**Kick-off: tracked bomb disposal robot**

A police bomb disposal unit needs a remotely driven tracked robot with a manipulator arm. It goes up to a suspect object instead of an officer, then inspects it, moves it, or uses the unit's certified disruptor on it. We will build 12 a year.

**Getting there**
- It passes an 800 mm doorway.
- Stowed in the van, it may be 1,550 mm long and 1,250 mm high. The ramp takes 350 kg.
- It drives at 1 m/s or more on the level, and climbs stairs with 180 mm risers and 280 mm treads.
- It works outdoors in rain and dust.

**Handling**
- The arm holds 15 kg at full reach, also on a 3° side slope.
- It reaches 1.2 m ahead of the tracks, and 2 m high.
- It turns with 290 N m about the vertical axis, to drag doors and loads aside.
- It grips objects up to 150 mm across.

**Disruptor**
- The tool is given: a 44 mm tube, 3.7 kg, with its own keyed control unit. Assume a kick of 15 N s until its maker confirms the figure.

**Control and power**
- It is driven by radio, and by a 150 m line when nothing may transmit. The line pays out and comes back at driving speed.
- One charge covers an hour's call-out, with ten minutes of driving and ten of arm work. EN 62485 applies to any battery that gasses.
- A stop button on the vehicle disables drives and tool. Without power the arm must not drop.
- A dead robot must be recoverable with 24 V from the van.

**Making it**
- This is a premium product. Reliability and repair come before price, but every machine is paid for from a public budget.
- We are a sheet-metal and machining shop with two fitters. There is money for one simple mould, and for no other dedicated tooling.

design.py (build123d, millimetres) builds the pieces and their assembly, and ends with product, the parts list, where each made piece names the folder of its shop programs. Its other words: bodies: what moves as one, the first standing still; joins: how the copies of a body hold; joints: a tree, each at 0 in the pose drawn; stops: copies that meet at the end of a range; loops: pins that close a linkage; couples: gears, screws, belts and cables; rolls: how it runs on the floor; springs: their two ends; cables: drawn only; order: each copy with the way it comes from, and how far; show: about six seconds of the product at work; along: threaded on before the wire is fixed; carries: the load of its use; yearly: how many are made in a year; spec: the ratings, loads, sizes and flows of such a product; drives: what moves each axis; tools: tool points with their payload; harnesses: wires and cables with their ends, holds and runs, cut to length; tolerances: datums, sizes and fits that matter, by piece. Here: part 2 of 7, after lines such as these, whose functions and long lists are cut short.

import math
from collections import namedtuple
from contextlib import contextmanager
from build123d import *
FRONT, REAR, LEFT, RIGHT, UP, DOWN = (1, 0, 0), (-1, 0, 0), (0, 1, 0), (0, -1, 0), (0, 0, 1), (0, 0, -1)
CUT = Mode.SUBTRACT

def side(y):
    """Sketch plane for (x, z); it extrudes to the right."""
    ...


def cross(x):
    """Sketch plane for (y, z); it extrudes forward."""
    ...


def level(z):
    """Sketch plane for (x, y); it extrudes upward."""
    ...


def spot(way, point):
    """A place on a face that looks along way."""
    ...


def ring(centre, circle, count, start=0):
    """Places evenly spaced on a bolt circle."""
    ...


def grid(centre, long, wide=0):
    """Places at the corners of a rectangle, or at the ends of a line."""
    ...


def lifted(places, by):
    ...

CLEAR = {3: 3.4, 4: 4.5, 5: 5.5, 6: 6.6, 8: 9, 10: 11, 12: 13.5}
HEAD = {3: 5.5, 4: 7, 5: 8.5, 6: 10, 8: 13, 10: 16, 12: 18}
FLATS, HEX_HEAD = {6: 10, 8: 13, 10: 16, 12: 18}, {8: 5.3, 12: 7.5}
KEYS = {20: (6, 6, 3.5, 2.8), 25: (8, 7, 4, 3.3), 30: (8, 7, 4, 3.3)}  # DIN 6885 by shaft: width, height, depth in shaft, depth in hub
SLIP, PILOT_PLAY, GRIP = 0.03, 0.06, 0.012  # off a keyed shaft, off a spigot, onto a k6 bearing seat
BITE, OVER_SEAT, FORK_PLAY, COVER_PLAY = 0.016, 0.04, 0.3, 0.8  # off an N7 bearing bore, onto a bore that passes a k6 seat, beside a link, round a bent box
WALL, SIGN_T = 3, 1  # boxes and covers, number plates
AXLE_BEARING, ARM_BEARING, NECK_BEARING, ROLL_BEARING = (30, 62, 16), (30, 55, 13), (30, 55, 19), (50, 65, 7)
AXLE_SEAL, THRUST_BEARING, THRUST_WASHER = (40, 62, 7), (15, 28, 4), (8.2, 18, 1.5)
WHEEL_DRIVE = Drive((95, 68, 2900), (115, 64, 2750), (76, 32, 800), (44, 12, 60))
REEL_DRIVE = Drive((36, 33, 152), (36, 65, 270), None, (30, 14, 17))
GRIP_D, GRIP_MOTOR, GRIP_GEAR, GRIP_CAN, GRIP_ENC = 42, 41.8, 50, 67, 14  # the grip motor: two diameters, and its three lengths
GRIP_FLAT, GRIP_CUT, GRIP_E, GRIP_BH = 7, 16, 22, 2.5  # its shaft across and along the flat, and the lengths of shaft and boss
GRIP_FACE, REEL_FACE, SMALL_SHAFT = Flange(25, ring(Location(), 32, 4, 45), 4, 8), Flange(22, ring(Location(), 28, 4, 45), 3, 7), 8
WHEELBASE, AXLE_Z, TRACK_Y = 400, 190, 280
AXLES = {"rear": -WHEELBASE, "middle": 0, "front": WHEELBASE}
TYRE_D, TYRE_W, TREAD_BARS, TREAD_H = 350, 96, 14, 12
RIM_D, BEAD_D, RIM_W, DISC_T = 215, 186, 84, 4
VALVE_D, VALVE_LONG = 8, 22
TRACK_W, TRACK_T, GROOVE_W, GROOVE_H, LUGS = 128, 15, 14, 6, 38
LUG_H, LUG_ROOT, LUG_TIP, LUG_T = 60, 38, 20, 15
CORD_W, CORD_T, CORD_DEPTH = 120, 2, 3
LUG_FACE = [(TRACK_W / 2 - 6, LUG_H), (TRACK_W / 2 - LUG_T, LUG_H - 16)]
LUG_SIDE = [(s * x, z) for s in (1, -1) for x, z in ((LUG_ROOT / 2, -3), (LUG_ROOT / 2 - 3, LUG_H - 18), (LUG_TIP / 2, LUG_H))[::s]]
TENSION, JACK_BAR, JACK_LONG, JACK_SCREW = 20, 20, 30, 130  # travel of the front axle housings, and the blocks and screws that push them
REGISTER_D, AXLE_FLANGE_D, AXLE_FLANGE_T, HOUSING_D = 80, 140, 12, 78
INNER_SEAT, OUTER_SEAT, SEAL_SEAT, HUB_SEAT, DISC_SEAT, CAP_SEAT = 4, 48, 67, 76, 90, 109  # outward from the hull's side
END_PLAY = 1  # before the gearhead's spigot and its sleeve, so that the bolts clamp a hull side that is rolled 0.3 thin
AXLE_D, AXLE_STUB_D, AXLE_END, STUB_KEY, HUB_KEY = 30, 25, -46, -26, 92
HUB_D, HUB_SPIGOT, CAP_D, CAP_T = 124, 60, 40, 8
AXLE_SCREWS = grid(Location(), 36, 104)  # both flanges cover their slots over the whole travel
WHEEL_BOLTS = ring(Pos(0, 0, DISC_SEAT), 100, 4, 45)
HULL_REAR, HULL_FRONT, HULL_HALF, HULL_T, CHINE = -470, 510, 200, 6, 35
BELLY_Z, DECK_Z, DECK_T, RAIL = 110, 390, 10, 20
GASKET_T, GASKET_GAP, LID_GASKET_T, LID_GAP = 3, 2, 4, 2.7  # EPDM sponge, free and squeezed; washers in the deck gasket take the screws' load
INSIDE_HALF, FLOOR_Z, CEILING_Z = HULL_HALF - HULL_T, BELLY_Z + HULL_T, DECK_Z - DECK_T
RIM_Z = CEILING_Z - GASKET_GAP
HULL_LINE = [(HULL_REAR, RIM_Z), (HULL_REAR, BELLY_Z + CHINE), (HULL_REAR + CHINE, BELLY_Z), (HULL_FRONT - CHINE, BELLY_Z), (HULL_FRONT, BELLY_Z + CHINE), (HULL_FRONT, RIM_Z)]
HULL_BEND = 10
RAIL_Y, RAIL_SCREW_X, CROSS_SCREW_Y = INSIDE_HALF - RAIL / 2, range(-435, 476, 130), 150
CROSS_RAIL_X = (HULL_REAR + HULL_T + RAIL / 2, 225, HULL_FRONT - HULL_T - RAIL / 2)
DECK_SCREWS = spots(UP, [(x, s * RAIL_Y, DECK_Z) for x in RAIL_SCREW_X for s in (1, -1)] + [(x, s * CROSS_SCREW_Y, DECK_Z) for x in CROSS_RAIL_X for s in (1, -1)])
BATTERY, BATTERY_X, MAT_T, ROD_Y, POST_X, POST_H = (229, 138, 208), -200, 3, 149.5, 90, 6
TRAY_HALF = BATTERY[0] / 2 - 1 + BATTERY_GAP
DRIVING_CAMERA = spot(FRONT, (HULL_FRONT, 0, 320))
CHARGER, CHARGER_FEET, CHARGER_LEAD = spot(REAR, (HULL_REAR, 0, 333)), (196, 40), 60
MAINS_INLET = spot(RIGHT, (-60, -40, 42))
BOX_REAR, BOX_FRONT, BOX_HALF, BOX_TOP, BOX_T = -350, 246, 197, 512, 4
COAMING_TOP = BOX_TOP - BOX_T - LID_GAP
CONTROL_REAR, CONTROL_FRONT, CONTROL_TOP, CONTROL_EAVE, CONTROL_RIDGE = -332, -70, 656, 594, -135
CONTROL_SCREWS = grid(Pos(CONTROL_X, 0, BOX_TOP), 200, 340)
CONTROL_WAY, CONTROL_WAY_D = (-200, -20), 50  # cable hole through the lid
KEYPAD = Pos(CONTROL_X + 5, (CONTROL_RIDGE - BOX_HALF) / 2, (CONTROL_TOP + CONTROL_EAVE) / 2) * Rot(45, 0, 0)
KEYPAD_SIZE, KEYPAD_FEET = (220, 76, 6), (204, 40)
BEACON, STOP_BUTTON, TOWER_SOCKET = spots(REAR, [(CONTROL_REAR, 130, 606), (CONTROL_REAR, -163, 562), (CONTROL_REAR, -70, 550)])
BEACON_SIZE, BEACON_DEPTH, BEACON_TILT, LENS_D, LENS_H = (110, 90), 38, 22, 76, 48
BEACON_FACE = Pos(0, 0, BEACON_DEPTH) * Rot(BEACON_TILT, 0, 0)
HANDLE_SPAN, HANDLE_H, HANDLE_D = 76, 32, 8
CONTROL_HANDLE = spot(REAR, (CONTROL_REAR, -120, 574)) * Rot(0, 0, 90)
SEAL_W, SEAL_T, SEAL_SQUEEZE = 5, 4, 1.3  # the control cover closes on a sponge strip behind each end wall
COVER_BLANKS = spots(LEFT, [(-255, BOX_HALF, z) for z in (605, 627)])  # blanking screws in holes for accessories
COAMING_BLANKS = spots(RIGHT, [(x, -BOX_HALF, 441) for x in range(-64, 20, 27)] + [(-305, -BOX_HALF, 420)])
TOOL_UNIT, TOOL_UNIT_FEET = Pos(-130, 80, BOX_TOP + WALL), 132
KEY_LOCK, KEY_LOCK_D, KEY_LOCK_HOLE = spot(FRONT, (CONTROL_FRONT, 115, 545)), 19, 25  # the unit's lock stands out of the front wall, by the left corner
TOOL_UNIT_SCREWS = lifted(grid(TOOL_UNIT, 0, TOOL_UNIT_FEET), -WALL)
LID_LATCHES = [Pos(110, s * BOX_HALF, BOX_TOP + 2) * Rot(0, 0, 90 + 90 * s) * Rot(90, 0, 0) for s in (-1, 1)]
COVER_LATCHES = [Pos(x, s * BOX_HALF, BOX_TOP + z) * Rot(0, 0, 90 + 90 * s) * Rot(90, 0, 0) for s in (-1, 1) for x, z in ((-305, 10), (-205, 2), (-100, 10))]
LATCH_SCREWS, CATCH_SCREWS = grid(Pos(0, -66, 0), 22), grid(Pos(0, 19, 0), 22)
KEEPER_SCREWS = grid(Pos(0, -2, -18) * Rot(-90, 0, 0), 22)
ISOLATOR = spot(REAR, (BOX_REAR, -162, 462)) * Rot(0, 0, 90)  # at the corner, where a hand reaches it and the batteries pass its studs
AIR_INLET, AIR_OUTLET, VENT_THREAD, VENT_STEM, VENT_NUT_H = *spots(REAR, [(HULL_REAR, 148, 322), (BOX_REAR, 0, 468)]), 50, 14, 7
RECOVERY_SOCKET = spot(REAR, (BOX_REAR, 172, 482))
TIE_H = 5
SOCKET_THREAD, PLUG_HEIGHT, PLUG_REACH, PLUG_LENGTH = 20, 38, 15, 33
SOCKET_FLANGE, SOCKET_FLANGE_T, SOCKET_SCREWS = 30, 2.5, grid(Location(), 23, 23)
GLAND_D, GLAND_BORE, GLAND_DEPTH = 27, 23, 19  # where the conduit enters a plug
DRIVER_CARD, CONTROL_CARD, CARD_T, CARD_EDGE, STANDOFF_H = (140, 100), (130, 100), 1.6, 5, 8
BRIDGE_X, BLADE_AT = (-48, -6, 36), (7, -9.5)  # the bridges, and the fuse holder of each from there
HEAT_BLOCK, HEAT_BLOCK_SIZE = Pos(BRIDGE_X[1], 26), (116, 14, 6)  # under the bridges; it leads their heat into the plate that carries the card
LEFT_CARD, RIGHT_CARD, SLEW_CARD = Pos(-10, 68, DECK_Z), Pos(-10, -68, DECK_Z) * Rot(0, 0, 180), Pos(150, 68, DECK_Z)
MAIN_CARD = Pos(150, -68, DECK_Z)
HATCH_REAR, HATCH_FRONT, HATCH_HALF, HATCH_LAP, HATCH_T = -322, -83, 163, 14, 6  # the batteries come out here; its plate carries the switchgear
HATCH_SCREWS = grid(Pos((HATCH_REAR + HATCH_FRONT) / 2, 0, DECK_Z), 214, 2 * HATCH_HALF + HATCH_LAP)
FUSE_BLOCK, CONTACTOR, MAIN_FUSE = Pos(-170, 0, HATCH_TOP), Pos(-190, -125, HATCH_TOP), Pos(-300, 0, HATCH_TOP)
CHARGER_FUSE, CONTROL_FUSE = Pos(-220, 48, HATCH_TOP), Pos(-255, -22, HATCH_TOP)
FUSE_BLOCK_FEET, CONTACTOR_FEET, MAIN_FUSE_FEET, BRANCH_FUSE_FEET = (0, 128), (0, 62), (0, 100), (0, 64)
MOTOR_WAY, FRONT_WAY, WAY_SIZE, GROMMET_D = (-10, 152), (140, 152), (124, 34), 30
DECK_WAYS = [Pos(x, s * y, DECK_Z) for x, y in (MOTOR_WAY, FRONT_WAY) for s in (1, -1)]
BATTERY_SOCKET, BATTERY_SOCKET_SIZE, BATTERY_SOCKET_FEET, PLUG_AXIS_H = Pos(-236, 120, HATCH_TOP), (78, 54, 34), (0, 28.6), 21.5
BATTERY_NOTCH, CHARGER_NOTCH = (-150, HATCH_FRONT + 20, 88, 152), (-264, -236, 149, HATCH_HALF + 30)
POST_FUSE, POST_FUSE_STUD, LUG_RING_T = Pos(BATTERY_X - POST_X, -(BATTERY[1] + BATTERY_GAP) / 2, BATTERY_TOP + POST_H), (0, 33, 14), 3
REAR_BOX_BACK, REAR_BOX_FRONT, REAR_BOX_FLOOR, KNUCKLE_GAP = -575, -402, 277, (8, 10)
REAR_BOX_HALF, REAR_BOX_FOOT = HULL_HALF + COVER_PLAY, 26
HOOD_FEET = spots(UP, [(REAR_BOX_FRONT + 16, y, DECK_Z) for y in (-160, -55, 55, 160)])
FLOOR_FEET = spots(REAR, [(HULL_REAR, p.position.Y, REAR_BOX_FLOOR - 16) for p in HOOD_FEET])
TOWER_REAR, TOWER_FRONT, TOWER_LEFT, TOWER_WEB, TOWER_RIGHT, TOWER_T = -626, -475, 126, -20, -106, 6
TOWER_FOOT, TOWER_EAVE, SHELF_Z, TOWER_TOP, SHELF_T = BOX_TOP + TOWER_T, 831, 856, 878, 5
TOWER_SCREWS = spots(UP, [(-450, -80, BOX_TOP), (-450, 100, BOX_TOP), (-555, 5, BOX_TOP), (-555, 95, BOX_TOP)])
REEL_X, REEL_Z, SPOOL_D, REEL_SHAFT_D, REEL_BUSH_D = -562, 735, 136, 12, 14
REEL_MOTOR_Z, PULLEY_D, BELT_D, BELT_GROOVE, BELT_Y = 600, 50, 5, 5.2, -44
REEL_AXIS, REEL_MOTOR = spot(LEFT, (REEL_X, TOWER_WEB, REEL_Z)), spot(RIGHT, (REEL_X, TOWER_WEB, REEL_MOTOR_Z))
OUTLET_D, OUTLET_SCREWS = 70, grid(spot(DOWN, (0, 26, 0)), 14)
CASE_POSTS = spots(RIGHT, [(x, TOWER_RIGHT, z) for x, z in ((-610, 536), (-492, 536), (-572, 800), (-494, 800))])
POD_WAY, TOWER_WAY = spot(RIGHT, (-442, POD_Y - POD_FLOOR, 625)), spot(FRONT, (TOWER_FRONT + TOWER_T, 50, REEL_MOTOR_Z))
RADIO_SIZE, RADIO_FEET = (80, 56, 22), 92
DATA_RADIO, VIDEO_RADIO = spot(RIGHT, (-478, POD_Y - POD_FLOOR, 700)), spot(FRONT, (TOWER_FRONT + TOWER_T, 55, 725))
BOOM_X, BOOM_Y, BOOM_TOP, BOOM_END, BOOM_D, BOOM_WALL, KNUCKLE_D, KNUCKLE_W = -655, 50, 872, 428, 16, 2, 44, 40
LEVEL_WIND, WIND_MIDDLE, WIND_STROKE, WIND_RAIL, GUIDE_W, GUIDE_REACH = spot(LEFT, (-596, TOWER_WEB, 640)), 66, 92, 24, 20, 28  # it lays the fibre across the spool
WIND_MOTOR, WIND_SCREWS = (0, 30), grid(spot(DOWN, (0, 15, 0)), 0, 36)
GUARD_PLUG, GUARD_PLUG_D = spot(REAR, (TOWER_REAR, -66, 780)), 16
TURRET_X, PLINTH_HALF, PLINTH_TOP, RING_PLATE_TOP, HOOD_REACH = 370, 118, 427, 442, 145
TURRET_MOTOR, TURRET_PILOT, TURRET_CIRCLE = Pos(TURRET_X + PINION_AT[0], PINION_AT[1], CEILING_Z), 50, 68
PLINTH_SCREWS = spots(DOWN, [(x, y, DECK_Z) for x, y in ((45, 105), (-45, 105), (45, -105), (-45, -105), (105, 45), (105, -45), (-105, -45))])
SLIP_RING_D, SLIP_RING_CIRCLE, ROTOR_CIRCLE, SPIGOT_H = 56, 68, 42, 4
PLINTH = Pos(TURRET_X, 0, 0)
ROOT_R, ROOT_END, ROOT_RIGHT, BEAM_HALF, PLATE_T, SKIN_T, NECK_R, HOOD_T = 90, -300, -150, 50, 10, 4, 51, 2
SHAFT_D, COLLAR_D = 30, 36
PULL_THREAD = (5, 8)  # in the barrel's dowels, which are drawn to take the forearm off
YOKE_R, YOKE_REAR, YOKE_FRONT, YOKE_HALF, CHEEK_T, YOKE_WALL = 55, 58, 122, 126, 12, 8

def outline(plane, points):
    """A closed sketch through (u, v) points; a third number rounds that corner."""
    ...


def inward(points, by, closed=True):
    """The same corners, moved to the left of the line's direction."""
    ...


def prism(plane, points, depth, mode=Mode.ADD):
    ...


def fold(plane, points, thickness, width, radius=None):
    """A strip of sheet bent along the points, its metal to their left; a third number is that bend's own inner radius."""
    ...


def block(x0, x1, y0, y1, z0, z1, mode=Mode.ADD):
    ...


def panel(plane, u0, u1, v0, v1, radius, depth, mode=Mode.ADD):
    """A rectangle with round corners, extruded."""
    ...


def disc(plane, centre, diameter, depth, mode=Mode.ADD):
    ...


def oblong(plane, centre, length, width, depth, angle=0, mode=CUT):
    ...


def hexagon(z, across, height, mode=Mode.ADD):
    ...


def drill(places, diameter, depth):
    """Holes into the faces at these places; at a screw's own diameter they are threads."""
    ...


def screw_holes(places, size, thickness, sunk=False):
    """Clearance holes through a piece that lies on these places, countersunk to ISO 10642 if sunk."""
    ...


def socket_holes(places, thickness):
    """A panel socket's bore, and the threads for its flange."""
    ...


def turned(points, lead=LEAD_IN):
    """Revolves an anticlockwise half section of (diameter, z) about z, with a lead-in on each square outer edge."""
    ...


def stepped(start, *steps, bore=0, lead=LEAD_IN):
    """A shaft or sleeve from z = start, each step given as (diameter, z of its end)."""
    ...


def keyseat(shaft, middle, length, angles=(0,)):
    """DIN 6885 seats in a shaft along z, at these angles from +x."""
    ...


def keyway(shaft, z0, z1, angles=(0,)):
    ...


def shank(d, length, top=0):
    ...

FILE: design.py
def make_bow_handle():
    half, top = HANDLE_SPAN / 2, HANDLE_H - HANDLE_D / 2
    with BuildPart() as handle:
        with BuildLine(Plane.XZ) as path:
            FilletPolyline((half, 0), (half, top), (-half, top), (-half, 0), radius=12)
        with BuildSketch():
            with Locations((half, 0)):
                Circle(HANDLE_D / 2)
        sweep(path=path.wire())
        drill(grid(Rot(180, 0, 0), HANDLE_SPAN), 4, 10)
    return handle.part


def make_blanking_plug():
    with BuildPart() as plug:
        stepped(-WALL - 2, (GUARD_PLUG_D + 2, -WALL), (GUARD_PLUG_D, 0), (GUARD_PLUG_D + 6, 4))
    return plug.part


def make_nut(d, height):
    with BuildPart() as nut:
        hexagon(0, FLATS[d], height)
        Hole(d / 2)
    return nut.part


def make_clinch_nut():
    with BuildPart() as nut:
        stepped(-0.9, (8.7, 0), (11, 4), bore=6, lead=0)
    return nut.part


def make_sleeve(bore, outside, length, lead=0):
    """Washers, dowel pins and rods."""
    with BuildPart() as sleeve:
        stepped(min(length, 0), (outside, max(length, 0)), bore=bore, lead=lead)
    return sleeve.part


def make_pull_dowel(d, length):
    """ISO 8735: a screw in its outer end draws it out of a blind hole."""
    with BuildPart() as pin:
        stepped(0, (d, length))
        drill([Pos(0, 0, length)], *PULL_THREAD)
    return pin.part


def make_key(shaft, length):
    width, height, _, _ = KEYS[shaft]
    with BuildPart() as key:
        oblong(cross(0), (0, 0), length, width, height, 90, Mode.ADD)
    return key.part


def make_cheek_key():
    width, height, _, _ = KEYS[SHAFT_D]
    with BuildPart() as key:
        block(0, height, -width / 2, width / 2, -CHEEK_T / 2, CHEEK_T / 2)
    return key.part


def make_inner_ring(size):
    bore, outside, width = size
    with BuildPart() as race:
        stepped(0, (bore + 0.32 * (outside - bore), width), bore=bore)
    return race.part


def make_outer_ring(size):
    """With its balls and seals."""
    bore, outside, width = size
    land, seal = outside - 0.3 * (outside - bore), bore + 0.32 * (outside - bore) + 0.1
    with BuildPart() as race:
        turned([(seal, 0.5), (land, 0.5), (land, 0), (outside, 0), (outside, width), (land, width), (land, width - 0.5), (seal, width - 0.5)])
    return race.part


def make_lock_nut(thread, outside, height):
    with BuildPart() as nut:
        stepped(-height, (outside, -1), (thread + 5, 0), bore=thread, lead=0)
        with PolarLocations(outside / 2, 4):
            Box(4, 5, 2 * height, mode=CUT)
    return nut.part


def make_standoff(d, length, stud, across):
    with BuildPart() as post:
        hexagon(0, across, length)
        turned([*shank(d, stud), (0, 0)], 0)
        drill([Pos(0, 0, length)], d, 2 * d)
    return post.part


def section_top(drive, name):
    return -sum(s[1] for s in drive[:drive._fields.index(name)] if s)


def make_drive_section(drive, name):
    """The motor, brake or encoder behind a gearhead."""
    diameter, length, _ = getattr(drive, name)
    top = section_top(drive, name)
    with BuildPart() as can:
        if name == "motor":
            stepped(top - length, (diameter, top - length + 8), (diameter - 3, top - 8), (diameter, top))
        else:
            stepped(top - length, (diameter, top), lead=1)
    return can.part


def make_reel_gearhead():
    with BuildPart() as head:
        stepped(-REEL_DRIVE.gear[1], (REEL_DRIVE.gear[0], 0), (REEL_FACE.pilot - PILOT_PLAY, 2.5))
        drill([Pos(0, 0, 2.5)], SMALL_SHAFT + 0.1, 14.6)
        drill(*REEL_FACE[1:])
    return head.part


def make_grip_gearhead():
    with BuildPart() as head:
        disc(level(-GRIP_GEAR), (0, 0), GRIP_D, GRIP_GEAR)
        chamfer(head.edges(), 0.4)
        with BuildSketch(level(-GRIP_FACE.depth - 1), level(2 - GRIP_GEAR)):
            Circle(GRIP_D / 2)
            Circle(GRIP_D / 2 - 0.4, mode=CUT)
        extrude(amount=0.5, mode=CUT)  # joints of front cover, ring gear and motor flange
        disc(level(0), (0, 0), GRIP_FACE.pilot, GRIP_BH)
        drill(*GRIP_FACE[1:])
        Cylinder(SMALL_SHAFT / 2 + 0.1, 2 * GRIP_FACE.depth, mode=CUT)
    return head.part


def make_grip_motor():
    end = -GRIP_GEAR - GRIP_CAN
    with BuildPart() as motor:
        disc(level(end), (0, 0), GRIP_MOTOR, GRIP_CAN)
        fillet(motor.edges().group_by(Axis.Z)[0], GRIP_MOTOR * 0.03)
        disc(level(end + GRIP_CAN * 0.15), (0, 0), GRIP_MOTOR + 0.16, GRIP_CAN * 0.6)  # flux ring
        disc(level(end - GRIP_ENC), (0, 0), GRIP_MOTOR * 0.9, GRIP_ENC)  # encoder
        with Locations((0, -GRIP_MOTOR * 0.2, end - GRIP_ENC - 2)):
            Box(15, 5, 5)  # six-way socket
        with Locations((0, -GRIP_MOTOR * 0.2, end - GRIP_ENC - 3)):
            Box(13, 3.6, 4, mode=CUT)
    return motor.part


def make_grip_output():
    with BuildPart() as shaft:
        disc(level(-GRIP_FACE.depth), (0, 0), SMALL_SHAFT, GRIP_E + GRIP_FACE.depth)
        chamfer(shaft.edges().group_by(Axis.Z)[-1], 0.4)
        with Locations((GRIP_FLAT, 0, GRIP_E - GRIP_CUT / 2)):
            Box(SMALL_SHAFT, SMALL_SHAFT, GRIP_CUT, mode=CUT)
    return shaft.part


def make_reel_output():
    length = 20
    with BuildPart() as shaft:
        stepped(-12, (SMALL_SHAFT - SLIP, length))
        block(SMALL_SHAFT / 2 - 1, SMALL_SHAFT, -4, 4, 5, length, CUT)
    return shaft.part


def make_panel_socket():
    half = SOCKET_FLANGE / 2
    with BuildPart() as socket:
        stepped(-9, (SOCKET_THREAD, 0), (26, 4), (SOCKET_THREAD, 14))
        panel(level(0), -half, half, -half, half, 3, SOCKET_FLANGE_T)
        screw_holes(SOCKET_SCREWS, 3, SOCKET_FLANGE_T)
    return socket.part


def plug_nut():
    stepped(4, (26, 20), (22, 26))
    drill([Pos(0, 0, 14.5)], SOCKET_THREAD, 10.5)
    with Locations((0, 0, 12)), PolarLocations(13.5, 10):
        Cylinder(1.5, 12, mode=CUT)


def make_straight_plug():
    with BuildPart() as plug:
        plug_nut()
        stepped(25, (20, PLUG_LENGTH - 4), (GLAND_D, PLUG_LENGTH + GLAND_DEPTH))
        disc(level(PLUG_LENGTH), (0, 0), GLAND_BORE, GLAND_DEPTH, CUT)
    return plug.part


def make_angle_plug():
    """The conduit leaves along +x."""
    with BuildPart() as plug:
        plug_nut()
        prism(side(10), [(-10, 25), (12, 25), (12, PLUG_HEIGHT + 10), (-10, PLUG_HEIGHT + 10, 16)], 20)
        disc(cross(PLUG_REACH - 4), (0, PLUG_HEIGHT), GLAND_D, GLAND_DEPTH + 4)
        disc(cross(PLUG_REACH), (0, PLUG_HEIGHT), GLAND_BORE, GLAND_DEPTH, CUT)
    return plug.part


def make_grommet(hole, bore, wall):
    with BuildPart() as grommet:
        stepped(-wall - 2, (hole + 6, -wall), (hole, 0), (hole + 6, 2), bore=bore)
    return grommet.part


def make_breather():
    """Its hood opens downward."""
    with BuildPart() as vent:
        stepped(-VENT_STEM, (VENT_THREAD, 0), (60, 26), lead=1)
        drill([spot(DOWN, (0, 0, -VENT_STEM))], 44, VENT_STEM + 23)
        with Locations(*[Rot(0, 0, angle) * Pos(25, 0, 14) for angle in (30, 90, 150)]):
            Box(14, 19, 18, mode=CUT)
    return vent.part


def make_breather_nut():
    with BuildPart() as nut:
        hexagon(0, 60, VENT_NUT_H)
        Hole(VENT_THREAD / 2)
    return nut.part


def make_recovery_socket():
    """With its cap on."""
    with BuildPart() as socket:
        stepped(-9, (SOCKET_THREAD, 0), (14, 6), (17, 16))
        hexagon(0, 24, 4)
    return socket.part


def make_tie_mount():
    with BuildPart() as mount:
        block(-9.5, 9.5, -9.5, 9.5, 0, 1.5)
        block(-5, 5, -2.5, 2.5, 0, TIE_H)
        block(-3, 3, -2.5, 2.5, 1.5, TIE_H - 1.5, CUT)
    return mount.part


def make_card(size):
    with BuildPart() as card:
        block(-size[0] / 2, size[0] / 2, -size[1] / 2, size[1] / 2, 0, CARD_T)
        drill(card_posts(Pos(0, 0, CARD_T), size), 3.2, CARD_T)
    return card.part


def card_posts(at, size=DRIVER_CARD):
    return grid(at, size[0] - 2 * CARD_EDGE, size[1] - 2 * CARD_EDGE)


def make_driver_card():
    board = make_card(DRIVER_CARD)
    with BuildPart() as card:
        add(board)
        drill([Pos(x, 0, CARD_T) * Pos(*BLADE_AT) for x in BRIDGE_X], 2.4, CARD_T)
    return card.part


def make_controller_card():
    return make_card(CONTROL_CARD)


def heat_strip(thickness):
    long, wide, _ = HEAT_BLOCK_SIZE
    with BuildPart() as strip:
        panel(level(0), -long / 2, long / 2, -wide / 2, wide / 2, 3, thickness)
    return strip.part


def make_heat_block():
    return heat_strip(HEAT_BLOCK_SIZE[2])


def make_gap_pad():
    return heat_strip(STANDOFF_H - HEAT_BLOCK_SIZE[2])


# Hull

def make_belly():
    with BuildPart() as belly:
        fold(side(INSIDE_HALF), HULL_LINE, HULL_T, 2 * INSIDE_HALF, HULL_BEND)
        drill(grid(DRIVING_CAMERA, 76), 4, HULL_T)
        drill(grid(CHARGER, *CHARGER_FEET), 5, HULL_T)
        drill(FLOOR_FEET, 6, HULL_T)
        drill([AIR_INLET], VENT_THREAD + 0.5, HULL_T)
        drill([DRIVING_CAMERA, CHARGER * Pos(CHARGER_LEAD, 0)], 22, HULL_T)
    return belly.part


def make_hull_side():
    with BuildPart() as plate:
        prism(side(HULL_T), [HULL_LINE[0], *[(*p, HULL_BEND + HULL_T) for p in HULL_LINE[1:-1]], HULL_LINE[-1]], HULL_T)
        for name, x in AXLES.items():
            for centre, d in [((x, AXLE_Z), REGISTER_D + 0.4), *[((x + p.position.X, AXLE_Z + p.position.Y), CLEAR[8]) for p in AXLE_SCREWS]]:
                if name == "front":
                    oblong(side(HULL_T), centre, d + TENSION, d, HULL_T)
                else:
                    disc(side(HULL_T), centre, d, HULL_T, CUT)
    return plate.part


def make_side_rail():
    with BuildPart() as rail:
        block(HULL_REAR + HULL_T, HULL_FRONT - HULL_T, -RAIL / 2, RAIL / 2, -RAIL, 0)
        drill([Pos(x, 0) for x in RAIL_SCREW_X], 6, RAIL - 6)
    return rail.part


def make_cross_rail():
    with BuildPart() as rail:
        block(-RAIL / 2, RAIL / 2, RAIL - INSIDE_HALF, INSIDE_HALF - RAIL, -RAIL, 0)
        drill(grid(Location(), 0, 2 * CROSS_SCREW_Y), 6, RAIL - 6)
    return rail.part


def make_tow_eye():
    with BuildPart() as eye:
        prism(side(5), [(0, -30), (0, 30), (-70, 30, 29), (-70, -30, 29)], 10)
        disc(side(5), (-40, 0), 34, 10, CUT)
    return eye.part


def make_jack_block():
    with BuildPart() as jack:
        block(-JACK_BAR / 2, JACK_BAR / 2, -JACK_BAR / 2, JACK_BAR / 2, -JACK_LONG, 0)
        drill([Location()], 8, JACK_LONG)
    return jack.part


def make_battery_tray():
    half = TRAY_HALF + WALL
    with BuildPart() as tray:
        fold(side(ROD_Y + RAIL), [(-half, 30), (-half, 0), (half, 0), (half, 30)], WALL, 2 * (ROD_Y + RAIL))
    return tray.part


def make_rod_anchor():
    with BuildPart() as anchor:
        block(-RAIL / 2, RAIL / 2, -RAIL / 2, RAIL / 2, 0, 30)
        drill([Pos(0, 0, 30)], 8, 30)
    return anchor.part


def make_battery_mat():
    with BuildPart() as mat:
        panel(level(0), 6 - BATTERY[0] / 2, BATTERY[0] / 2 - 6, 6 - BATTERY[1], BATTERY[1] - 6, 5, MAT_T)
    return mat.part


def make_battery():
    long, wide, high = BATTERY
    with BuildPart() as battery:
        panel(level(0), 1 - long / 2, long / 2 - 1, -wide / 2, wide / 2, 6, high - 22)
        panel(level(high - 22), -long / 2, long / 2, -wide / 2, wide / 2, 7, 22)
        for x in (-POST_X, POST_X):
            disc(level(high), (x, 0), 18, POST_H)
            disc(level(high + POST_H), (x, 0), 6, 10)
        for s in (1, -1):  # carrying handles, folded flat
            fold(level(high), [(s * 26, s * -55), (s * 72, s * -55), (s * 72, s * 55), (s * 26, s * 55)], 9, 5, 6)
    return battery.part


def make_battery_pad():
    with BuildPart() as pad:
        panel(level(0), -100, 100, -10, 10, 2, GASKET_T)
    return pad.part


def make_battery_bar():
    with BuildPart() as bar:
        panel(level(0), -20, 20, -ROD_Y - 12, ROD_Y + 12, 6, PLATE_T)
        screw_holes(grid(Location(), 0, 2 * ROD_Y), 8, PLATE_T)
    return bar.part


def make_charger():
    with BuildPart() as charger:
        panel(level(0), -106, 106, -32, 32, 4, 3)
        panel(level(3), -88, 88, -40, 40, 6, 80)
        with Locations((0, 0, 83)), GridLocations(12, 0, 13, 1):
            Box(6, 80, 20, mode=CUT)
        screw_holes(grid(Location(), *CHARGER_FEET), 5, 3)
        drill([MAINS_INLET], 24, 18)
    return charger.part


def make_driving_camera():
    with BuildPart() as camera:
        panel(level(0), -45, 45, -22, 22, 6, 3)
        panel(level(3), -30, 30, -22, 22, 8, 30)
        disc(level(33), (0, 0), 28, 5)
        screw_holes(grid(Location(), 76), 4, 3)
    return camera.part


def make_deck_gasket():
    with BuildPart() as gasket:
        block(HULL_REAR, HULL_FRONT, -HULL_HALF, HULL_HALF, RIM_Z, RIM_Z + GASKET_T)
        for rear, front in zip(CROSS_RAIL_X, CROSS_RAIL_X[1:]):
            panel(level(RIM_Z), rear + RAIL / 2, front - RAIL / 2, RAIL - INSIDE_HALF, INSIDE_HALF - RAIL, 3, GASKET_T, CUT)
        drill(DECK_SCREWS, 12, DECK_T + GASKET_T)
    return gasket.part


def make_deck():
    on_top = Pos(0, 0, DECK_T)
    with BuildPart() as deck:
        panel(level(CEILING_Z), HULL_REAR, HULL_FRONT, -HULL_HALF, HULL_HALF, 3, DECK_T)
        drill(DECK_SCREWS, CLEAR[6], DECK_T)
        screw_holes([PLINTH * p for p in PLINTH_SCREWS], 10, DECK_T)
        drill([TURRET_MOTOR * on_top], TURRET_PILOT + 0.3, DECK_T)
        screw_holes(ring(TURRET_MOTOR, TURRET_CIRCLE, 4, 10), 6, DECK_T, sunk=True)
        drill([Pos(TURRET_X, 0, DECK_Z)], SLIP_RING_D + 0.5, DECK_T)
        drill(ring(Pos(TURRET_X, 0, DECK_Z), SLIP_RING_CIRCLE, 3), 4, DECK_T)
        drill([p for card in (LEFT_CARD, RIGHT_CARD, SLEW_CARD) for p in card_posts(card)] + card_posts(MAIN_CARD, CONTROL_CARD), 3, DECK_T)
        panel(level(CEILING_Z), HATCH_REAR, HATCH_FRONT, -HATCH_HALF, HATCH_HALF, 8, DECK_T, CUT)
        drill(HATCH_SCREWS, 5, DECK_T)
        drill(HOOD_FEET, 6, DECK_T)
        for way in DECK_WAYS:
            oblong(level(CEILING_Z), (way.position.X, way.position.Y), *WAY_SIZE, DECK_T)
    return deck.part


def make_battery_hatch():
    half = HATCH_HALF + HATCH_LAP
    with BuildPart() as hatch:
        panel(level(DECK_Z), HATCH_REAR - 4, HATCH_FRONT + 1, -half, half, 4, HATCH_T)
        screw_holes(HATCH_SCREWS, 5, HATCH_T)
        drill(grid(FUSE_BLOCK, *FUSE_BLOCK_FEET) + grid(CONTACTOR, *CONTACTOR_FEET) + grid(MAIN_FUSE, *MAIN_FUSE_FEET), 5, HATCH_T)
        drill(grid(CHARGER_FUSE, *BRANCH_FUSE_FEET) + grid(CONTROL_FUSE, *BRANCH_FUSE_FEET), 4, HATCH_T)
        drill(grid(BATTERY_SOCKET, *BATTERY_SOCKET_FEET), 5, HATCH_T)
        for notch in (BATTERY_NOTCH, CHARGER_NOTCH):
            panel(level(DECK_Z), *notch, 8, HATCH_T, CUT)
    return hatch.part


def make_deck_grommet():
    long, wide = WAY_SIZE
    with BuildPart() as grommet:
        for z, height, more, mode in ((0, 1.5, 8, Mode.ADD), (-DECK_T, DECK_T, 0, Mode.ADD), (-DECK_T - 1.5, 1.5, 8, Mode.ADD), (-DECK_T - 1.5, DECK_T + 3, -3, CUT)):
            oblong(level(z), (0, 0), long + more, wide + more, height, mode=mode)
    return grommet.part


# Wheel stations: z runs outward from the hull's side

def make_wheel_gearhead():
    with BuildPart() as head:
        stepped(-WHEEL_DRIVE.gear[1], (WHEEL_DRIVE.gear[0], 0), (REGISTER_D - PILOT_PLAY, HULL_T + INNER_SEAT - END_PLAY))
        panel(level(-14), -50, 50, -62, 62, 14, 14)
        drill(AXLE_SCREWS, 8, 14)
        drill([Pos(0, 0, HULL_T + INNER_SEAT)], 56, HULL_T + INNER_SEAT)
        drill([Location()], 40.1, 44.1)
    return head.part


def make_wheel_output():
    with BuildPart() as sleeve:
        stepped(-44, (40, 0), bore=AXLE_STUB_D)
        keyway(AXLE_STUB_D, -44, 0)
    return sleeve.part


def make_axle_housing():
    seat, end, shoulder = AXLE_BEARING[1] - BITE, SEAL_SEAT + AXLE_SEAL[2], INNER_SEAT + AXLE_BEARING[2]
    with BuildPart() as housing:
        turned([(REGISTER_D, 0), (AXLE_FLANGE_D, 0), (AXLE_FLANGE_D, AXLE_FLANGE_T), (HOUSING_D + 8, AXLE_FLANGE_T), (HOUSING_D, AXLE_FLANGE_T + 12), (HOUSING_D, end),
                (seat, end), (seat, OUTER_SEAT), (seat - 6, OUTER_SEAT), (seat - 6, shoulder), (seat, shoulder), (seat, INNER_SEAT), (REGISTER_D, INNER_SEAT)])
        screw_holes(AXLE_SCREWS, 8, AXLE_FLANGE_T)
    return housing.part


def make_axle():
    with BuildPart() as axle:
        stepped(AXLE_END, (AXLE_STUB_D - SLIP, END_PLAY - HULL_T), (AXLE_D + GRIP, OUTER_SEAT + AXLE_BEARING[2]), (AXLE_SEAL[0], HUB_SEAT), (AXLE_D - SLIP, CAP_SEAT - 1))
        keyseat(AXLE_STUB_D, STUB_KEY, 32)
        keyseat(AXLE_D, HUB_KEY, 25)
        drill([Pos(0, 0, CAP_SEAT - 1)], 10, 22)
    return axle.part


def make_bearing_spacer():
    with BuildPart() as spacer:
        stepped(INNER_SEAT + AXLE_BEARING[2], (38, OUTER_SEAT), bore=AXLE_D + 0.3)
    return spacer.part


def make_axle_seal():
    bore, outside, width = AXLE_SEAL
    with BuildPart() as seal:
        turned([(bore, 1), (bore + 5, 1), (bore + 5, width - 2), (outside - 4, width - 2), (outside - 4, 0), (outside, 0), (outside, width), (bore + 2, width), (bore, 2)], 0)
    return seal.part


def make_wheel_hub():
    with BuildPart() as hub:
        stepped(HUB_SEAT, (HUB_D, DISC_SEAT), (HUB_SPIGOT - 0.1, DISC_SEAT + 8), (CAP_D + 8, CAP_SEAT), bore=AXLE_D)
        keyway(AXLE_D, HUB_SEAT, CAP_SEAT)
        drill(WHEEL_BOLTS, 12, DISC_SEAT - HUB_SEAT)  # wheel standard 4 x 100, centre bore 60
    return hub.part


def make_hub_cap():
    with BuildPart() as cap:
        turned([(CLEAR[10], 0), (CAP_D, 0), (CAP_D, CAP_T - 2), (CAP_D - 4, CAP_T), (22.4, CAP_T), (CLEAR[10], CAP_T - 5.7)])
    return cap.part


def make_rim():
    middle, half = TRACK_Y - HULL_HALF, RIM_W / 2
    outer = [(RIM_D, half), (RIM_D, half - 2), (BEAD_D, half - 5), (BEAD_D, half - 20), (BEAD_D - 22, half - 26)]
    inner = [(BEAD_D - 4, half - 3), (BEAD_D - 4, half - 19), (BEAD_D - 26, half - 25)]
    with BuildPart() as rim:
        turned([(HUB_SPIGOT, DISC_SEAT), (BEAD_D - 26, DISC_SEAT), *[(d, middle - z) for d, z in inner[::-1] + outer], *[(d, middle + z) for d, z in outer[::-1] + inner],
                (BEAD_D - 26, DISC_SEAT + DISC_T), (HUB_SPIGOT, DISC_SEAT + DISC_T)], 0)
        screw_holes(WHEEL_BOLTS, 12, DISC_T)
        for diameter, long in ((VALVE_D + 4, 8), (VALVE_D, VALVE_LONG)):
            disc(cross(1 - BEAD_D / 2), (0, middle + half - 11), diameter, long)
    return rim.part


def make_tyre():
    middle, half, crown = TRACK_Y - HULL_HALF, TYRE_W / 2, TYRE_D - 2 * TREAD_H
    wall = [(BEAD_D, RIM_W / 2 - 5), (RIM_D, RIM_W / 2 - 2), (RIM_D + 32, half), (crown - 50, half), (crown - 14, half - 6), (crown, half - 20)]
    air = [(crown - 16, half - 22), (crown - 54, half - 7), (BEAD_D, RIM_W / 2 - 17)]
    with BuildPart() as bar:
        prism(cross(crown / 2 - 32), [(-24, 1), (-6, 1), (22, half - 2), (2, half - 2)], 50)
        revolve(outline(Plane.XZ, [(crown / 2 - 3, 0), (TYRE_D / 2, 0), (TYRE_D / 2, half), (crown / 2 - 28, half), (crown / 2 - 3, half - 20)]), Axis.Z, mode=Mode.INTERSECT)
    with BuildPart() as tyre:
        turned([(d, middle + s * z) for s, line in ((-1, wall), (1, wall[::-1] + air[::-1]), (-1, air)) for d, z in line], 0)
        rows = (Pos(0, 0, middle), Pos(0, 0, middle) * Rot(180, 0, 180 / TREAD_BARS))  # two rows of bars, all slanting the same way, half a pitch apart
        with Locations(*[place for row in rows for place in ring(row, 0, TREAD_BARS)]):
            add(bar.part)
    return tyre.part


def track_stations(row):
    """A place at each lug of the left (1) or right (-1) row, on the inside of the band, with z toward the wheels' axes."""
    radius, run = TYRE_D / 2, 2 * WHEELBASE
    phase = 0.38 - row / 4  # the rows are staggered by half a pitch
    pitch, half = (run + math.pi * radius) / (LUGS // 2), []
    for s in ((k + phase) * pitch for k in range(LUGS // 2)):
        half.append(Pos(min(s, run) - WHEELBASE, 0, 0) * Rot(0, -math.degrees(max(s - run, 0) / radius), 0) * Pos(0, 0, -radius))
    return half + [Rot(0, 180, 0) * p for p in half]


def make_track_cord():
    """The ply that takes the track's tension."""
    with BuildPart() as ply:
        for depth, mode in ((CORD_DEPTH + CORD_T, Mode.ADD), (CORD_DEPTH, CUT)):
            oblong(side(CORD_W / 2), (0, 0), 2 * WHEELBASE + TYRE_D + 2 * depth, TYRE_D + 2 * depth, CORD_W, mode=mode)
    return ply.part


def make_track():
    edge, cord = TRACK_W / 2, make_track_cord()
    with BuildPart() as lug:
        prism(cross(-LUG_ROOT / 2), [(edge, -3), (edge, LUG_H), *LUG_FACE, (edge - LUG_T, -3)], LUG_ROOT)
        prism(side(edge), LUG_SIDE, LUG_T, Mode.INTERSECT)
    with BuildPart() as track:
        oblong(side(edge), (0, 0), 2 * WHEELBASE + TYRE_D + 2 * TRACK_T, TYRE_D + 2 * TRACK_T, TRACK_W, mode=Mode.ADD)
        oblong(side(edge), (0, 0), 2 * WHEELBASE + TYRE_D, TYRE_D, TRACK_W)
        with Locations(*track_stations(1), *[place * Rot(0, 0, 180) for place in track_stations(-1)]):
            add(lug.part)
        with Locations(*lifted(track_stations(-1), -TRACK_T)):
            Box(GROOVE_W, TRACK_W, 2 * GROOVE_H, mode=CUT)
        add(cord, mode=CUT)
        with Locations(*lifted(track_stations(-1)[::2], -CORD_DEPTH - CORD_T / 2)):  # marks of the blades that hold the ply's edges in the mould
            Box(6, TRACK_W, CORD_T - 0.5, mode=CUT)
    return track.part

# Deck box

def coaming(line):
    """One side of the deck box, and half of its front."""
    with BuildPart() as wall:
        fold(level(DECK_Z), line, BOX_T, COAMING_TOP - DECK_Z)
        drill([latch * p for latch in LID_LATCHES + COVER_LATCHES for p in LATCH_SCREWS] + COAMING_BLANKS, 4, BOX_T)
    return wall.part


def make_left_coaming():
    return coaming([(BOX_FRONT, 0), (BOX_FRONT, BOX_HALF), (BOX_REAR, BOX_HALF)])


def make_right_coaming():
    return coaming([(BOX_REAR, -BOX_HALF), (BOX_FRONT, -BOX_HALF), (BOX_FRONT, 0)])


def make_connector_wall():
    with BuildPart() as wall:
        block(BOX_REAR, BOX_REAR + BOX_T, BOX_T - BOX_HALF, BOX_HALF - BOX_T, DECK_Z, COAMING_TOP)
        drill([AIR_OUTLET], VENT_THREAD + 0.5, BOX_T)
        drill([RECOVERY_SOCKET], SOCKET_THREAD, BOX_T)
        drill([ISOLATOR], 45, BOX_T)
        drill(grid(ISOLATOR, 60), 4, BOX_T)
    return wall.part


def make_lid_gasket():
    with BuildPart() as gasket:
        for inset, radius, mode in ((0, 10, Mode.ADD), (10, 4, CUT)):
            panel(level(BOX_TOP - BOX_T - LID_GASKET_T), BOX_REAR + inset, BOX_FRONT - inset, inset - BOX_HALF, BOX_HALF - inset, radius, LID_GASKET_T, mode)
    return gasket.part


def make_deck_lid():
    with BuildPart() as lid:
        panel(level(BOX_TOP - BOX_T), BOX_REAR, BOX_FRONT, -BOX_HALF, BOX_HALF, 10, BOX_T)
        drill(CONTROL_SCREWS + TOOL_UNIT_SCREWS, 4, BOX_T)
        drill([latch * p for latch in LID_LATCHES for p in KEEPER_SCREWS], 4, BOX_T)
        drill([Pos(*CONTROL_WAY, BOX_TOP)], CONTROL_WAY_D, BOX_T)
    return lid.part


def make_latch():
    """Rotary draw latch, shut; the bar of its hook lies on y = 0."""
    with BuildPart() as latch:
        panel(level(0), -18, 18, -73, -36, 4, 2)
        disc(cross(-16), (-54, 5), 8, 32)
        panel(level(4), -15, 15, -53, 6, 3, 2)
        block(-9.1, 9.1, -12, 0, 4, 6, CUT)
        disc(level(6), (0, -32), 20, 4)
        prism(level(10), [(-8, -24), (-19, -42, 5), (-12, -50, 3), (12, -50, 3), (19, -42, 5), (8, -24)], 2)
        screw_holes(LATCH_SCREWS, 4, 2)
    return latch.part


def make_cover_catch():
    with BuildPart() as catch:
        panel(level(0), -18, 18, -4, 27, 4, 2)
        prism(cross(-9), [(-2, 2), (-2, 9), (2, 9), (2, 7), (0, 7), (0, 2)], 18)
        screw_holes(CATCH_SCREWS, 4, 2)
    return catch.part


def make_lid_keeper():
    with BuildPart() as keeper:
        panel(side(0), -18, 18, -26, 2, 3, 2)
        prism(cross(-9), [(-2, 2), (-2, 9), (2, 9), (2, 7), (0, 7), (0, 2)], 18)
        screw_holes(KEEPER_SCREWS, 4, 2)
    return keeper.part


def make_isolator():
    with BuildPart() as switch:
        stepped(-30, (44, 0), (40, 16))
        panel(level(0), -37, 37, -25, 25, 10, 4)
        panel(level(16), -6, 6, -22, 22, 4, 16)
        screw_holes(grid(Location(), 60), 4, 4)
        for x in (-12, 12):
            disc(level(-42), (x, 0), 8, 12)
    return switch.part


def make_main_fuse():
    with BuildPart() as holder:
        panel(level(0), -16, 16, -58, 58, 6, 4)
        panel(level(4), -14, 14, -42, 42, 3, 16)
        block(-10, 10, -12, 12, 20, 28)
        for y in (-30, 30):
            disc(level(20), (0, y), 8, 14)
        screw_holes(grid(Location(), *MAIN_FUSE_FEET), 5, 4)
    return holder.part


def make_post_fuse():
    _, y, top = POST_FUSE_STUD
    with BuildPart() as holder:
        panel(level(0), -11, 11, -11, y + 13, 4, LUG_RING_T)
        panel(level(LUG_RING_T), -11, 11, y - 11, y + 11, 2, top - LUG_RING_T)
        disc(level(top), (0, y), 8, 16)
        screw_holes([Location()], 6, LUG_RING_T)
    return holder.part


def make_battery_socket():
    """Its mouth faces forward."""
    long, wide, high = BATTERY_SOCKET_SIZE
    with BuildPart() as housing:
        panel(level(0), -15, 15, -wide / 2, wide / 2, 3, high - 20)
        panel(cross(-long / 2), -wide / 2, wide / 2, 2 * PLUG_AXIS_H - high, high, 3, long)
        screw_holes(grid(Location(), *BATTERY_SOCKET_FEET), 5, high)
    return housing.part


def make_branch_fuse():
    with BuildPart() as holder:
        panel(level(0), -11, 11, -38, 38, 5, 4)
        panel(level(4), -10, 10, -26, 26, 3, 16)
        block(-2.5, 2.5, -9.5, 9.5, 20, 32)
        for y in (-18, 18):
            disc(level(20), (0, y), 6, 10)
        screw_holes(grid(Location(), *BRANCH_FUSE_FEET), 4, 4)
    return holder.part


def make_contactor():
    with BuildPart() as contactor:
        panel(level(0), -14, 14, -38, 38, 8, 4)
        stepped(0, (50, 55))
        for x in (-14, 14):
            disc(level(55), (x, 0), 8, 14)
        screw_holes(grid(Location(), *CONTACTOR_FEET), 5, 4)
    return contactor.part


def make_fuse_block():
    """Six fused ways with a negative bus; the branch terminals face forward."""
    with BuildPart() as fuses:
        panel(level(0), -30, 30, -71, 71, 6, 4)
        panel(level(4), -30, 30, -57, 57, 3, 22)
        with Locations((10, 0, 32)), GridLocations(0, 18, 1, 6):
            Box(19, 5, 12)
        for y in (-40, 40):
            disc(level(26), (-18, y), 8, 14)
        screw_holes(grid(Location(), *FUSE_BLOCK_FEET), 5, 4)
    return fuses.part


# Control box

CONTROL_LINE = [(BOX_HALF, BOX_TOP), (BOX_HALF, CONTROL_TOP), (CONTROL_RIDGE, CONTROL_TOP), (-BOX_HALF, CONTROL_EAVE), (-BOX_HALF, BOX_TOP)]


def make_control_tray():
    inside = inward(CONTROL_LINE, BOX_T + COVER_PLAY, closed=False)
    with BuildPart() as tray:
        fold(side(BOX_HALF), [(CONTROL_REAR, CONTROL_TOP), (CONTROL_REAR, BOX_TOP), (CONTROL_FRONT, BOX_TOP), (CONTROL_FRONT, CONTROL_TOP)], WALL, 2 * BOX_HALF)
        prism(cross(CONTROL_REAR), [inside[0], *[(*p, 6) for p in inside[1:-1]], inside[-1]], CONTROL_FRONT - CONTROL_REAR, Mode.INTERSECT)
        screw_holes(CONTROL_SCREWS + TOOL_UNIT_SCREWS, 4, WALL)
        drill([Pos(*CONTROL_WAY, BOX_TOP + WALL)], CONTROL_WAY_D + 10, WALL)
        drill([STOP_BUTTON, BEACON], 22.3, WALL)  # IEC 60947-5-1 panel holes
        drill(grid(CONTROL_HANDLE, HANDLE_SPAN), CLEAR[4], WALL)
        drill([KEY_LOCK], KEY_LOCK_HOLE, WALL)
        socket_holes([TOWER_SOCKET], WALL)
    return tray.part


def make_control_cover():
    with BuildPart() as cover:
        fold(cross(CONTROL_REAR), CONTROL_LINE, BOX_T, CONTROL_FRONT - CONTROL_REAR)
        drill([latch * p for latch in COVER_LATCHES for p in CATCH_SCREWS] + grid(KEYPAD, *KEYPAD_FEET) + COVER_BLANKS, 4, BOX_T)
        drill([KEYPAD], 30, BOX_T)
    return cover.part


def make_cover_seal():
    line = [(y, max(z, BOX_TOP + 2.5 * WALL)) for y, z in CONTROL_LINE]
    outer, inner = (inward(line, BOX_T - SEAL_SQUEEZE + width, closed=False) for width in (0, SEAL_W))
    with BuildPart() as seal:
        prism(cross(0), [outer[0], *[(*p, 1.5 * BOX_T + SEAL_SQUEEZE) for p in outer[1:-1]], outer[-1], *inner[::-1]], SEAL_T)
    return seal.part


def make_keypad():
    long, wide, high = KEYPAD_SIZE
    with BuildPart() as keypad:
        panel(level(0), -long / 2, long / 2, -wide / 2, wide / 2, 4, high)
        block(-80, 80, 12, 30, high - 1, high, CUT)
        with Locations((0, -13, high)), GridLocations(28, 18, 6, 2):
            Box(20, 12, 1.6)
        screw_holes(grid(Location(), *KEYPAD_FEET), 4, high)
    return keypad.part


def make_beacon():
    """The housing leans the lens up, and has a screw head in each corner."""
    wide, high = BEACON_SIZE
    rise = high / 2 * math.tan(math.radians(BEACON_TILT))
    with BuildPart() as lamp:
        prism(cross(-wide / 2), [(-high / 2, 0), (high / 2, 0), (high / 2, BEACON_DEPTH + rise, 3), (-high / 2, BEACON_DEPTH - rise, 3)], wide)
        disc(level(-14), (0, 0), 22, 14)
        for place in grid(BEACON_FACE, wide - 20, high - 20):
            disc(Plane(place), (0, 0), HEAD[4], 2)
    return lamp.part


def make_beacon_lens():
    with BuildPart() as lens:
        revolve(outline(Plane.XZ, [(0, 0), (LENS_D / 2, 0), (LENS_D / 2, 6), (LENS_D / 2 - 3, 6), (LENS_D / 2 - 3, LENS_H, 28), (0, LENS_H)]), Axis.Z)
    return lens.part


def make_stop_button():
    with BuildPart() as button:
        stepped(-40, (20, -13), (22, 0), (29.5, 11), (18, 20), (40, 36), lead=1.5)
    return button.part


def make_panel_nut():
    with BuildPart() as nut:
        hexagon(0, 27, 5)
        Hole(11)
    return nut.part


def make_tool_control_unit():
    """Its key comes out only at safe, and stays with the operator."""
    lock = TOOL_UNIT.inverse() * KEY_LOCK * Pos(0, 0, 6)
    with BuildPart() as unit:
        panel(level(0), -40, 40, -73, 73, 5, 5)
        panel(level(5), -40, 40, -58, 58, 5, 50)
        disc(Plane(lock).offset(-26), (0, 0), KEY_LOCK_D, 26)
        oblong(Plane(lock).offset(-10), (0, 0), 9, 2.5, 10, 90)
        screw_holes(grid(Location(), 0, TOOL_UNIT_FEET), 4, 5)
    return unit.part


def make_sign(long, high):
    with BuildPart() as plate:
        panel(level(0), -long / 2, long / 2, -high / 2, high / 2, 3, SIGN_T)
    return plate.part


def make_rear_number_plate():
    return make_sign(145, 66)


def make_side_number_plate():
    return make_sign(85, 46)


def make_tower_marker():
    return make_sign(30, 72)


def make_data_plate():
    return make_sign(72, 34)


def make_type_plate():
    return make_sign(46, 34)


# Rear box

def make_rear_hood():
    half = REAR_BOX_HALF + WALL
    with BuildPart() as hood:
        fold(cross(REAR_BOX_BACK), [(half, REAR_BOX_FLOOR), (half, BOX_TOP), (-half, BOX_TOP), (-half, REAR_BOX_FLOOR)], WALL, REAR_BOX_FRONT - REAR_BOX_BACK)
        drill(TOWER_SCREWS, 8.7, WALL)
    return hood.part


def hood_end(x, depth, mode=Mode.ADD):
    top = [(s * REAR_BOX_HALF, BOX_TOP - WALL, 1.5 * WALL) for s in (1, -1)]
    prism(cross(x), [(REAR_BOX_HALF, REAR_BOX_FLOOR), *top, (-REAR_BOX_HALF, REAR_BOX_FLOOR)], depth, mode)


def make_rear_wall():
    with BuildPart() as wall:
        hood_end(REAR_BOX_BACK, WALL)
    return wall.part


def make_hood_front():
    x = REAR_BOX_FRONT - WALL
    with BuildPart() as wall:
        fold(side(REAR_BOX_HALF), [(x, BOX_TOP), (x, DECK_Z), (REAR_BOX_FRONT + REAR_BOX_FOOT, DECK_Z)], WALL, 2 * REAR_BOX_HALF)
        hood_end(x, WALL + REAR_BOX_FOOT, Mode.INTERSECT)
        screw_holes(HOOD_FEET, 6, WALL)
    return wall.part


def make_rear_floor():
    top, inlet = REAR_BOX_FLOOR + WALL, (CHARGER * MAINS_INLET).position
    with BuildPart() as floor:
        fold(side(REAR_BOX_HALF), [(HULL_REAR, REAR_BOX_FLOOR - REAR_BOX_FOOT), (HULL_REAR, top), (REAR_BOX_BACK + WALL, top)], WALL, 2 * REAR_BOX_HALF)
        screw_holes(FLOOR_FEET, 6, WALL)
        disc(level(REAR_BOX_FLOOR), (inlet.X, inlet.Y), 40, WALL, CUT)
        for y in (y for y in range(-120, 121, 30) if abs(y - inlet.Y) > 20):  # the charger's vents
            oblong(level(REAR_BOX_FLOOR), (-525, y), 60, 6, WALL)
    return floor.part


def make_knuckle_bar():
    with BuildPart() as bar:  # the two knuckles under the rear box are fixed
        stepped(-28, (12, -KNUCKLE_GAP[1]), (10, -KNUCKLE_GAP[0]), (12, KNUCKLE_GAP[0]), (10, KNUCKLE_GAP[1]), (12, 28))
    return bar.part


# Tower

def make_tower_foot():
    with BuildPart() as foot:
        panel(level(BOX_TOP), TOWER_REAR, -436, TOWER_RIGHT, TOWER_LEFT, 2, TOWER_T)
        panel(level(BOX_TOP), BOOM_X - 10, TOWER_REAR + 10, BOOM_Y - 19, BOOM_Y + 19, 5, TOWER_T)  # a fork steadies the boom
        oblong(level(BOX_TOP), (BOOM_X - 10, BOOM_Y), BOOM_D + 21, BOOM_D + 1, TOWER_T)
        screw_holes(TOWER_SCREWS, 6, TOWER_T)
    return foot.part


def make_tower_cheek():
    with BuildPart() as cheek:
        prism(side(TOWER_LEFT), [(TOWER_REAR, TOWER_FOOT), (TOWER_FRONT, TOWER_FOOT), (TOWER_FRONT, SHELF_Z), (-590, SHELF_Z), (-600, TOWER_EAVE, 4), (TOWER_REAR, TOWER_EAVE, 4)], TOWER_T)
        disc(side(TOWER_LEFT), (REEL_X, REEL_Z), REEL_BUSH_D, TOWER_T, CUT)
    return cheek.part


CASE_LINE = [(TOWER_REAR, TOWER_FOOT), (TOWER_FRONT, TOWER_FOOT), (TOWER_FRONT, TOWER_EAVE), (TOWER_REAR, TOWER_EAVE, 28)]


def make_tower_web():
    with BuildPart() as web:
        prism(side(TOWER_WEB), CASE_LINE, TOWER_T)
        disc(side(TOWER_WEB), (REEL_X, REEL_Z), REEL_BUSH_D, TOWER_T, CUT)
        disc(side(TOWER_WEB), (REEL_X, REEL_MOTOR_Z), REEL_FACE.pilot + 0.3, TOWER_T, CUT)
        screw_holes([REEL_MOTOR * p for p in REEL_FACE.screws], REEL_FACE.thread, TOWER_T, sunk=True)
        screw_holes([REEL_AXIS * p for p in OUTLET_SCREWS] + [LEVEL_WIND * p for p in WIND_SCREWS], 4, TOWER_T)
        drill(CASE_POSTS, 5, TOWER_WEB - TOWER_RIGHT)
    return web.part


def make_tower_front():
    with BuildPart() as front:
        prism(cross(TOWER_FRONT), [(TOWER_RIGHT, TOWER_FOOT), (TOWER_LEFT, TOWER_FOOT), (TOWER_LEFT, TOWER_TOP, 4), (TOWER_RIGHT, TOWER_TOP, 4)], TOWER_T)
        panel(cross(TOWER_FRONT), TOWER_RIGHT + 14, TOWER_LEFT - 20, TOWER_EAVE + 3, TOWER_TOP - 13, 4, TOWER_T, CUT)
        drill(grid(VIDEO_RADIO, RADIO_FEET), 4, TOWER_T)
        drill([TOWER_WAY], GROMMET_D, TOWER_T)
    return front.part


def make_belt_guard():
    with BuildPart() as guard:
        fold(side(TOWER_WEB - TOWER_T), [CASE_LINE[2], (TOWER_REAR, TOWER_EAVE, CASE_LINE[3][2] - WALL), CASE_LINE[0]], WALL, TOWER_WEB - TOWER_T - TOWER_RIGHT)
        drill([GUARD_PLUG], GUARD_PLUG_D, WALL)
    return guard.part


def make_belt_cover():
    with BuildPart() as cover:
        prism(side(TOWER_RIGHT), CASE_LINE, WALL)
        screw_holes(CASE_POSTS, 5, WALL)
    return cover.part


def make_tower_bridge():
    with BuildPart() as bridge:
        block(TOWER_REAR + 4, -560, TOWER_WEB, TOWER_LEFT - TOWER_T, TOWER_EAVE - TOWER_T, TOWER_EAVE)
    return bridge.part


def make_boom_lug():
    y = BOOM_Y - KNUCKLE_W / 2
    with BuildPart() as lug:
        prism(side(y), [(-570, TOWER_EAVE), (-570, TOWER_EAVE + 15), (BOOM_X + 10, BOOM_TOP + 18, 15), (BOOM_X - 18, BOOM_TOP + 18, 15), (BOOM_X - 18, BOOM_TOP - 14, 15), (TOWER_REAR + 4, TOWER_EAVE)], TOWER_T)
        disc(side(y), (BOOM_X, BOOM_TOP), CLEAR[8], TOWER_T, CUT)
    return lug.part


def make_boom_knuckle():
    with BuildPart() as knuckle:
        stepped(-KNUCKLE_W / 2, (KNUCKLE_D, KNUCKLE_W / 2), lead=1)
        drill([Pos(0, 0, KNUCKLE_W / 2)], 8, 30)
        drill([spot(RIGHT, (0, -KNUCKLE_D / 2, 0))], BOOM_D + 0.25, 10)
    return knuckle.part
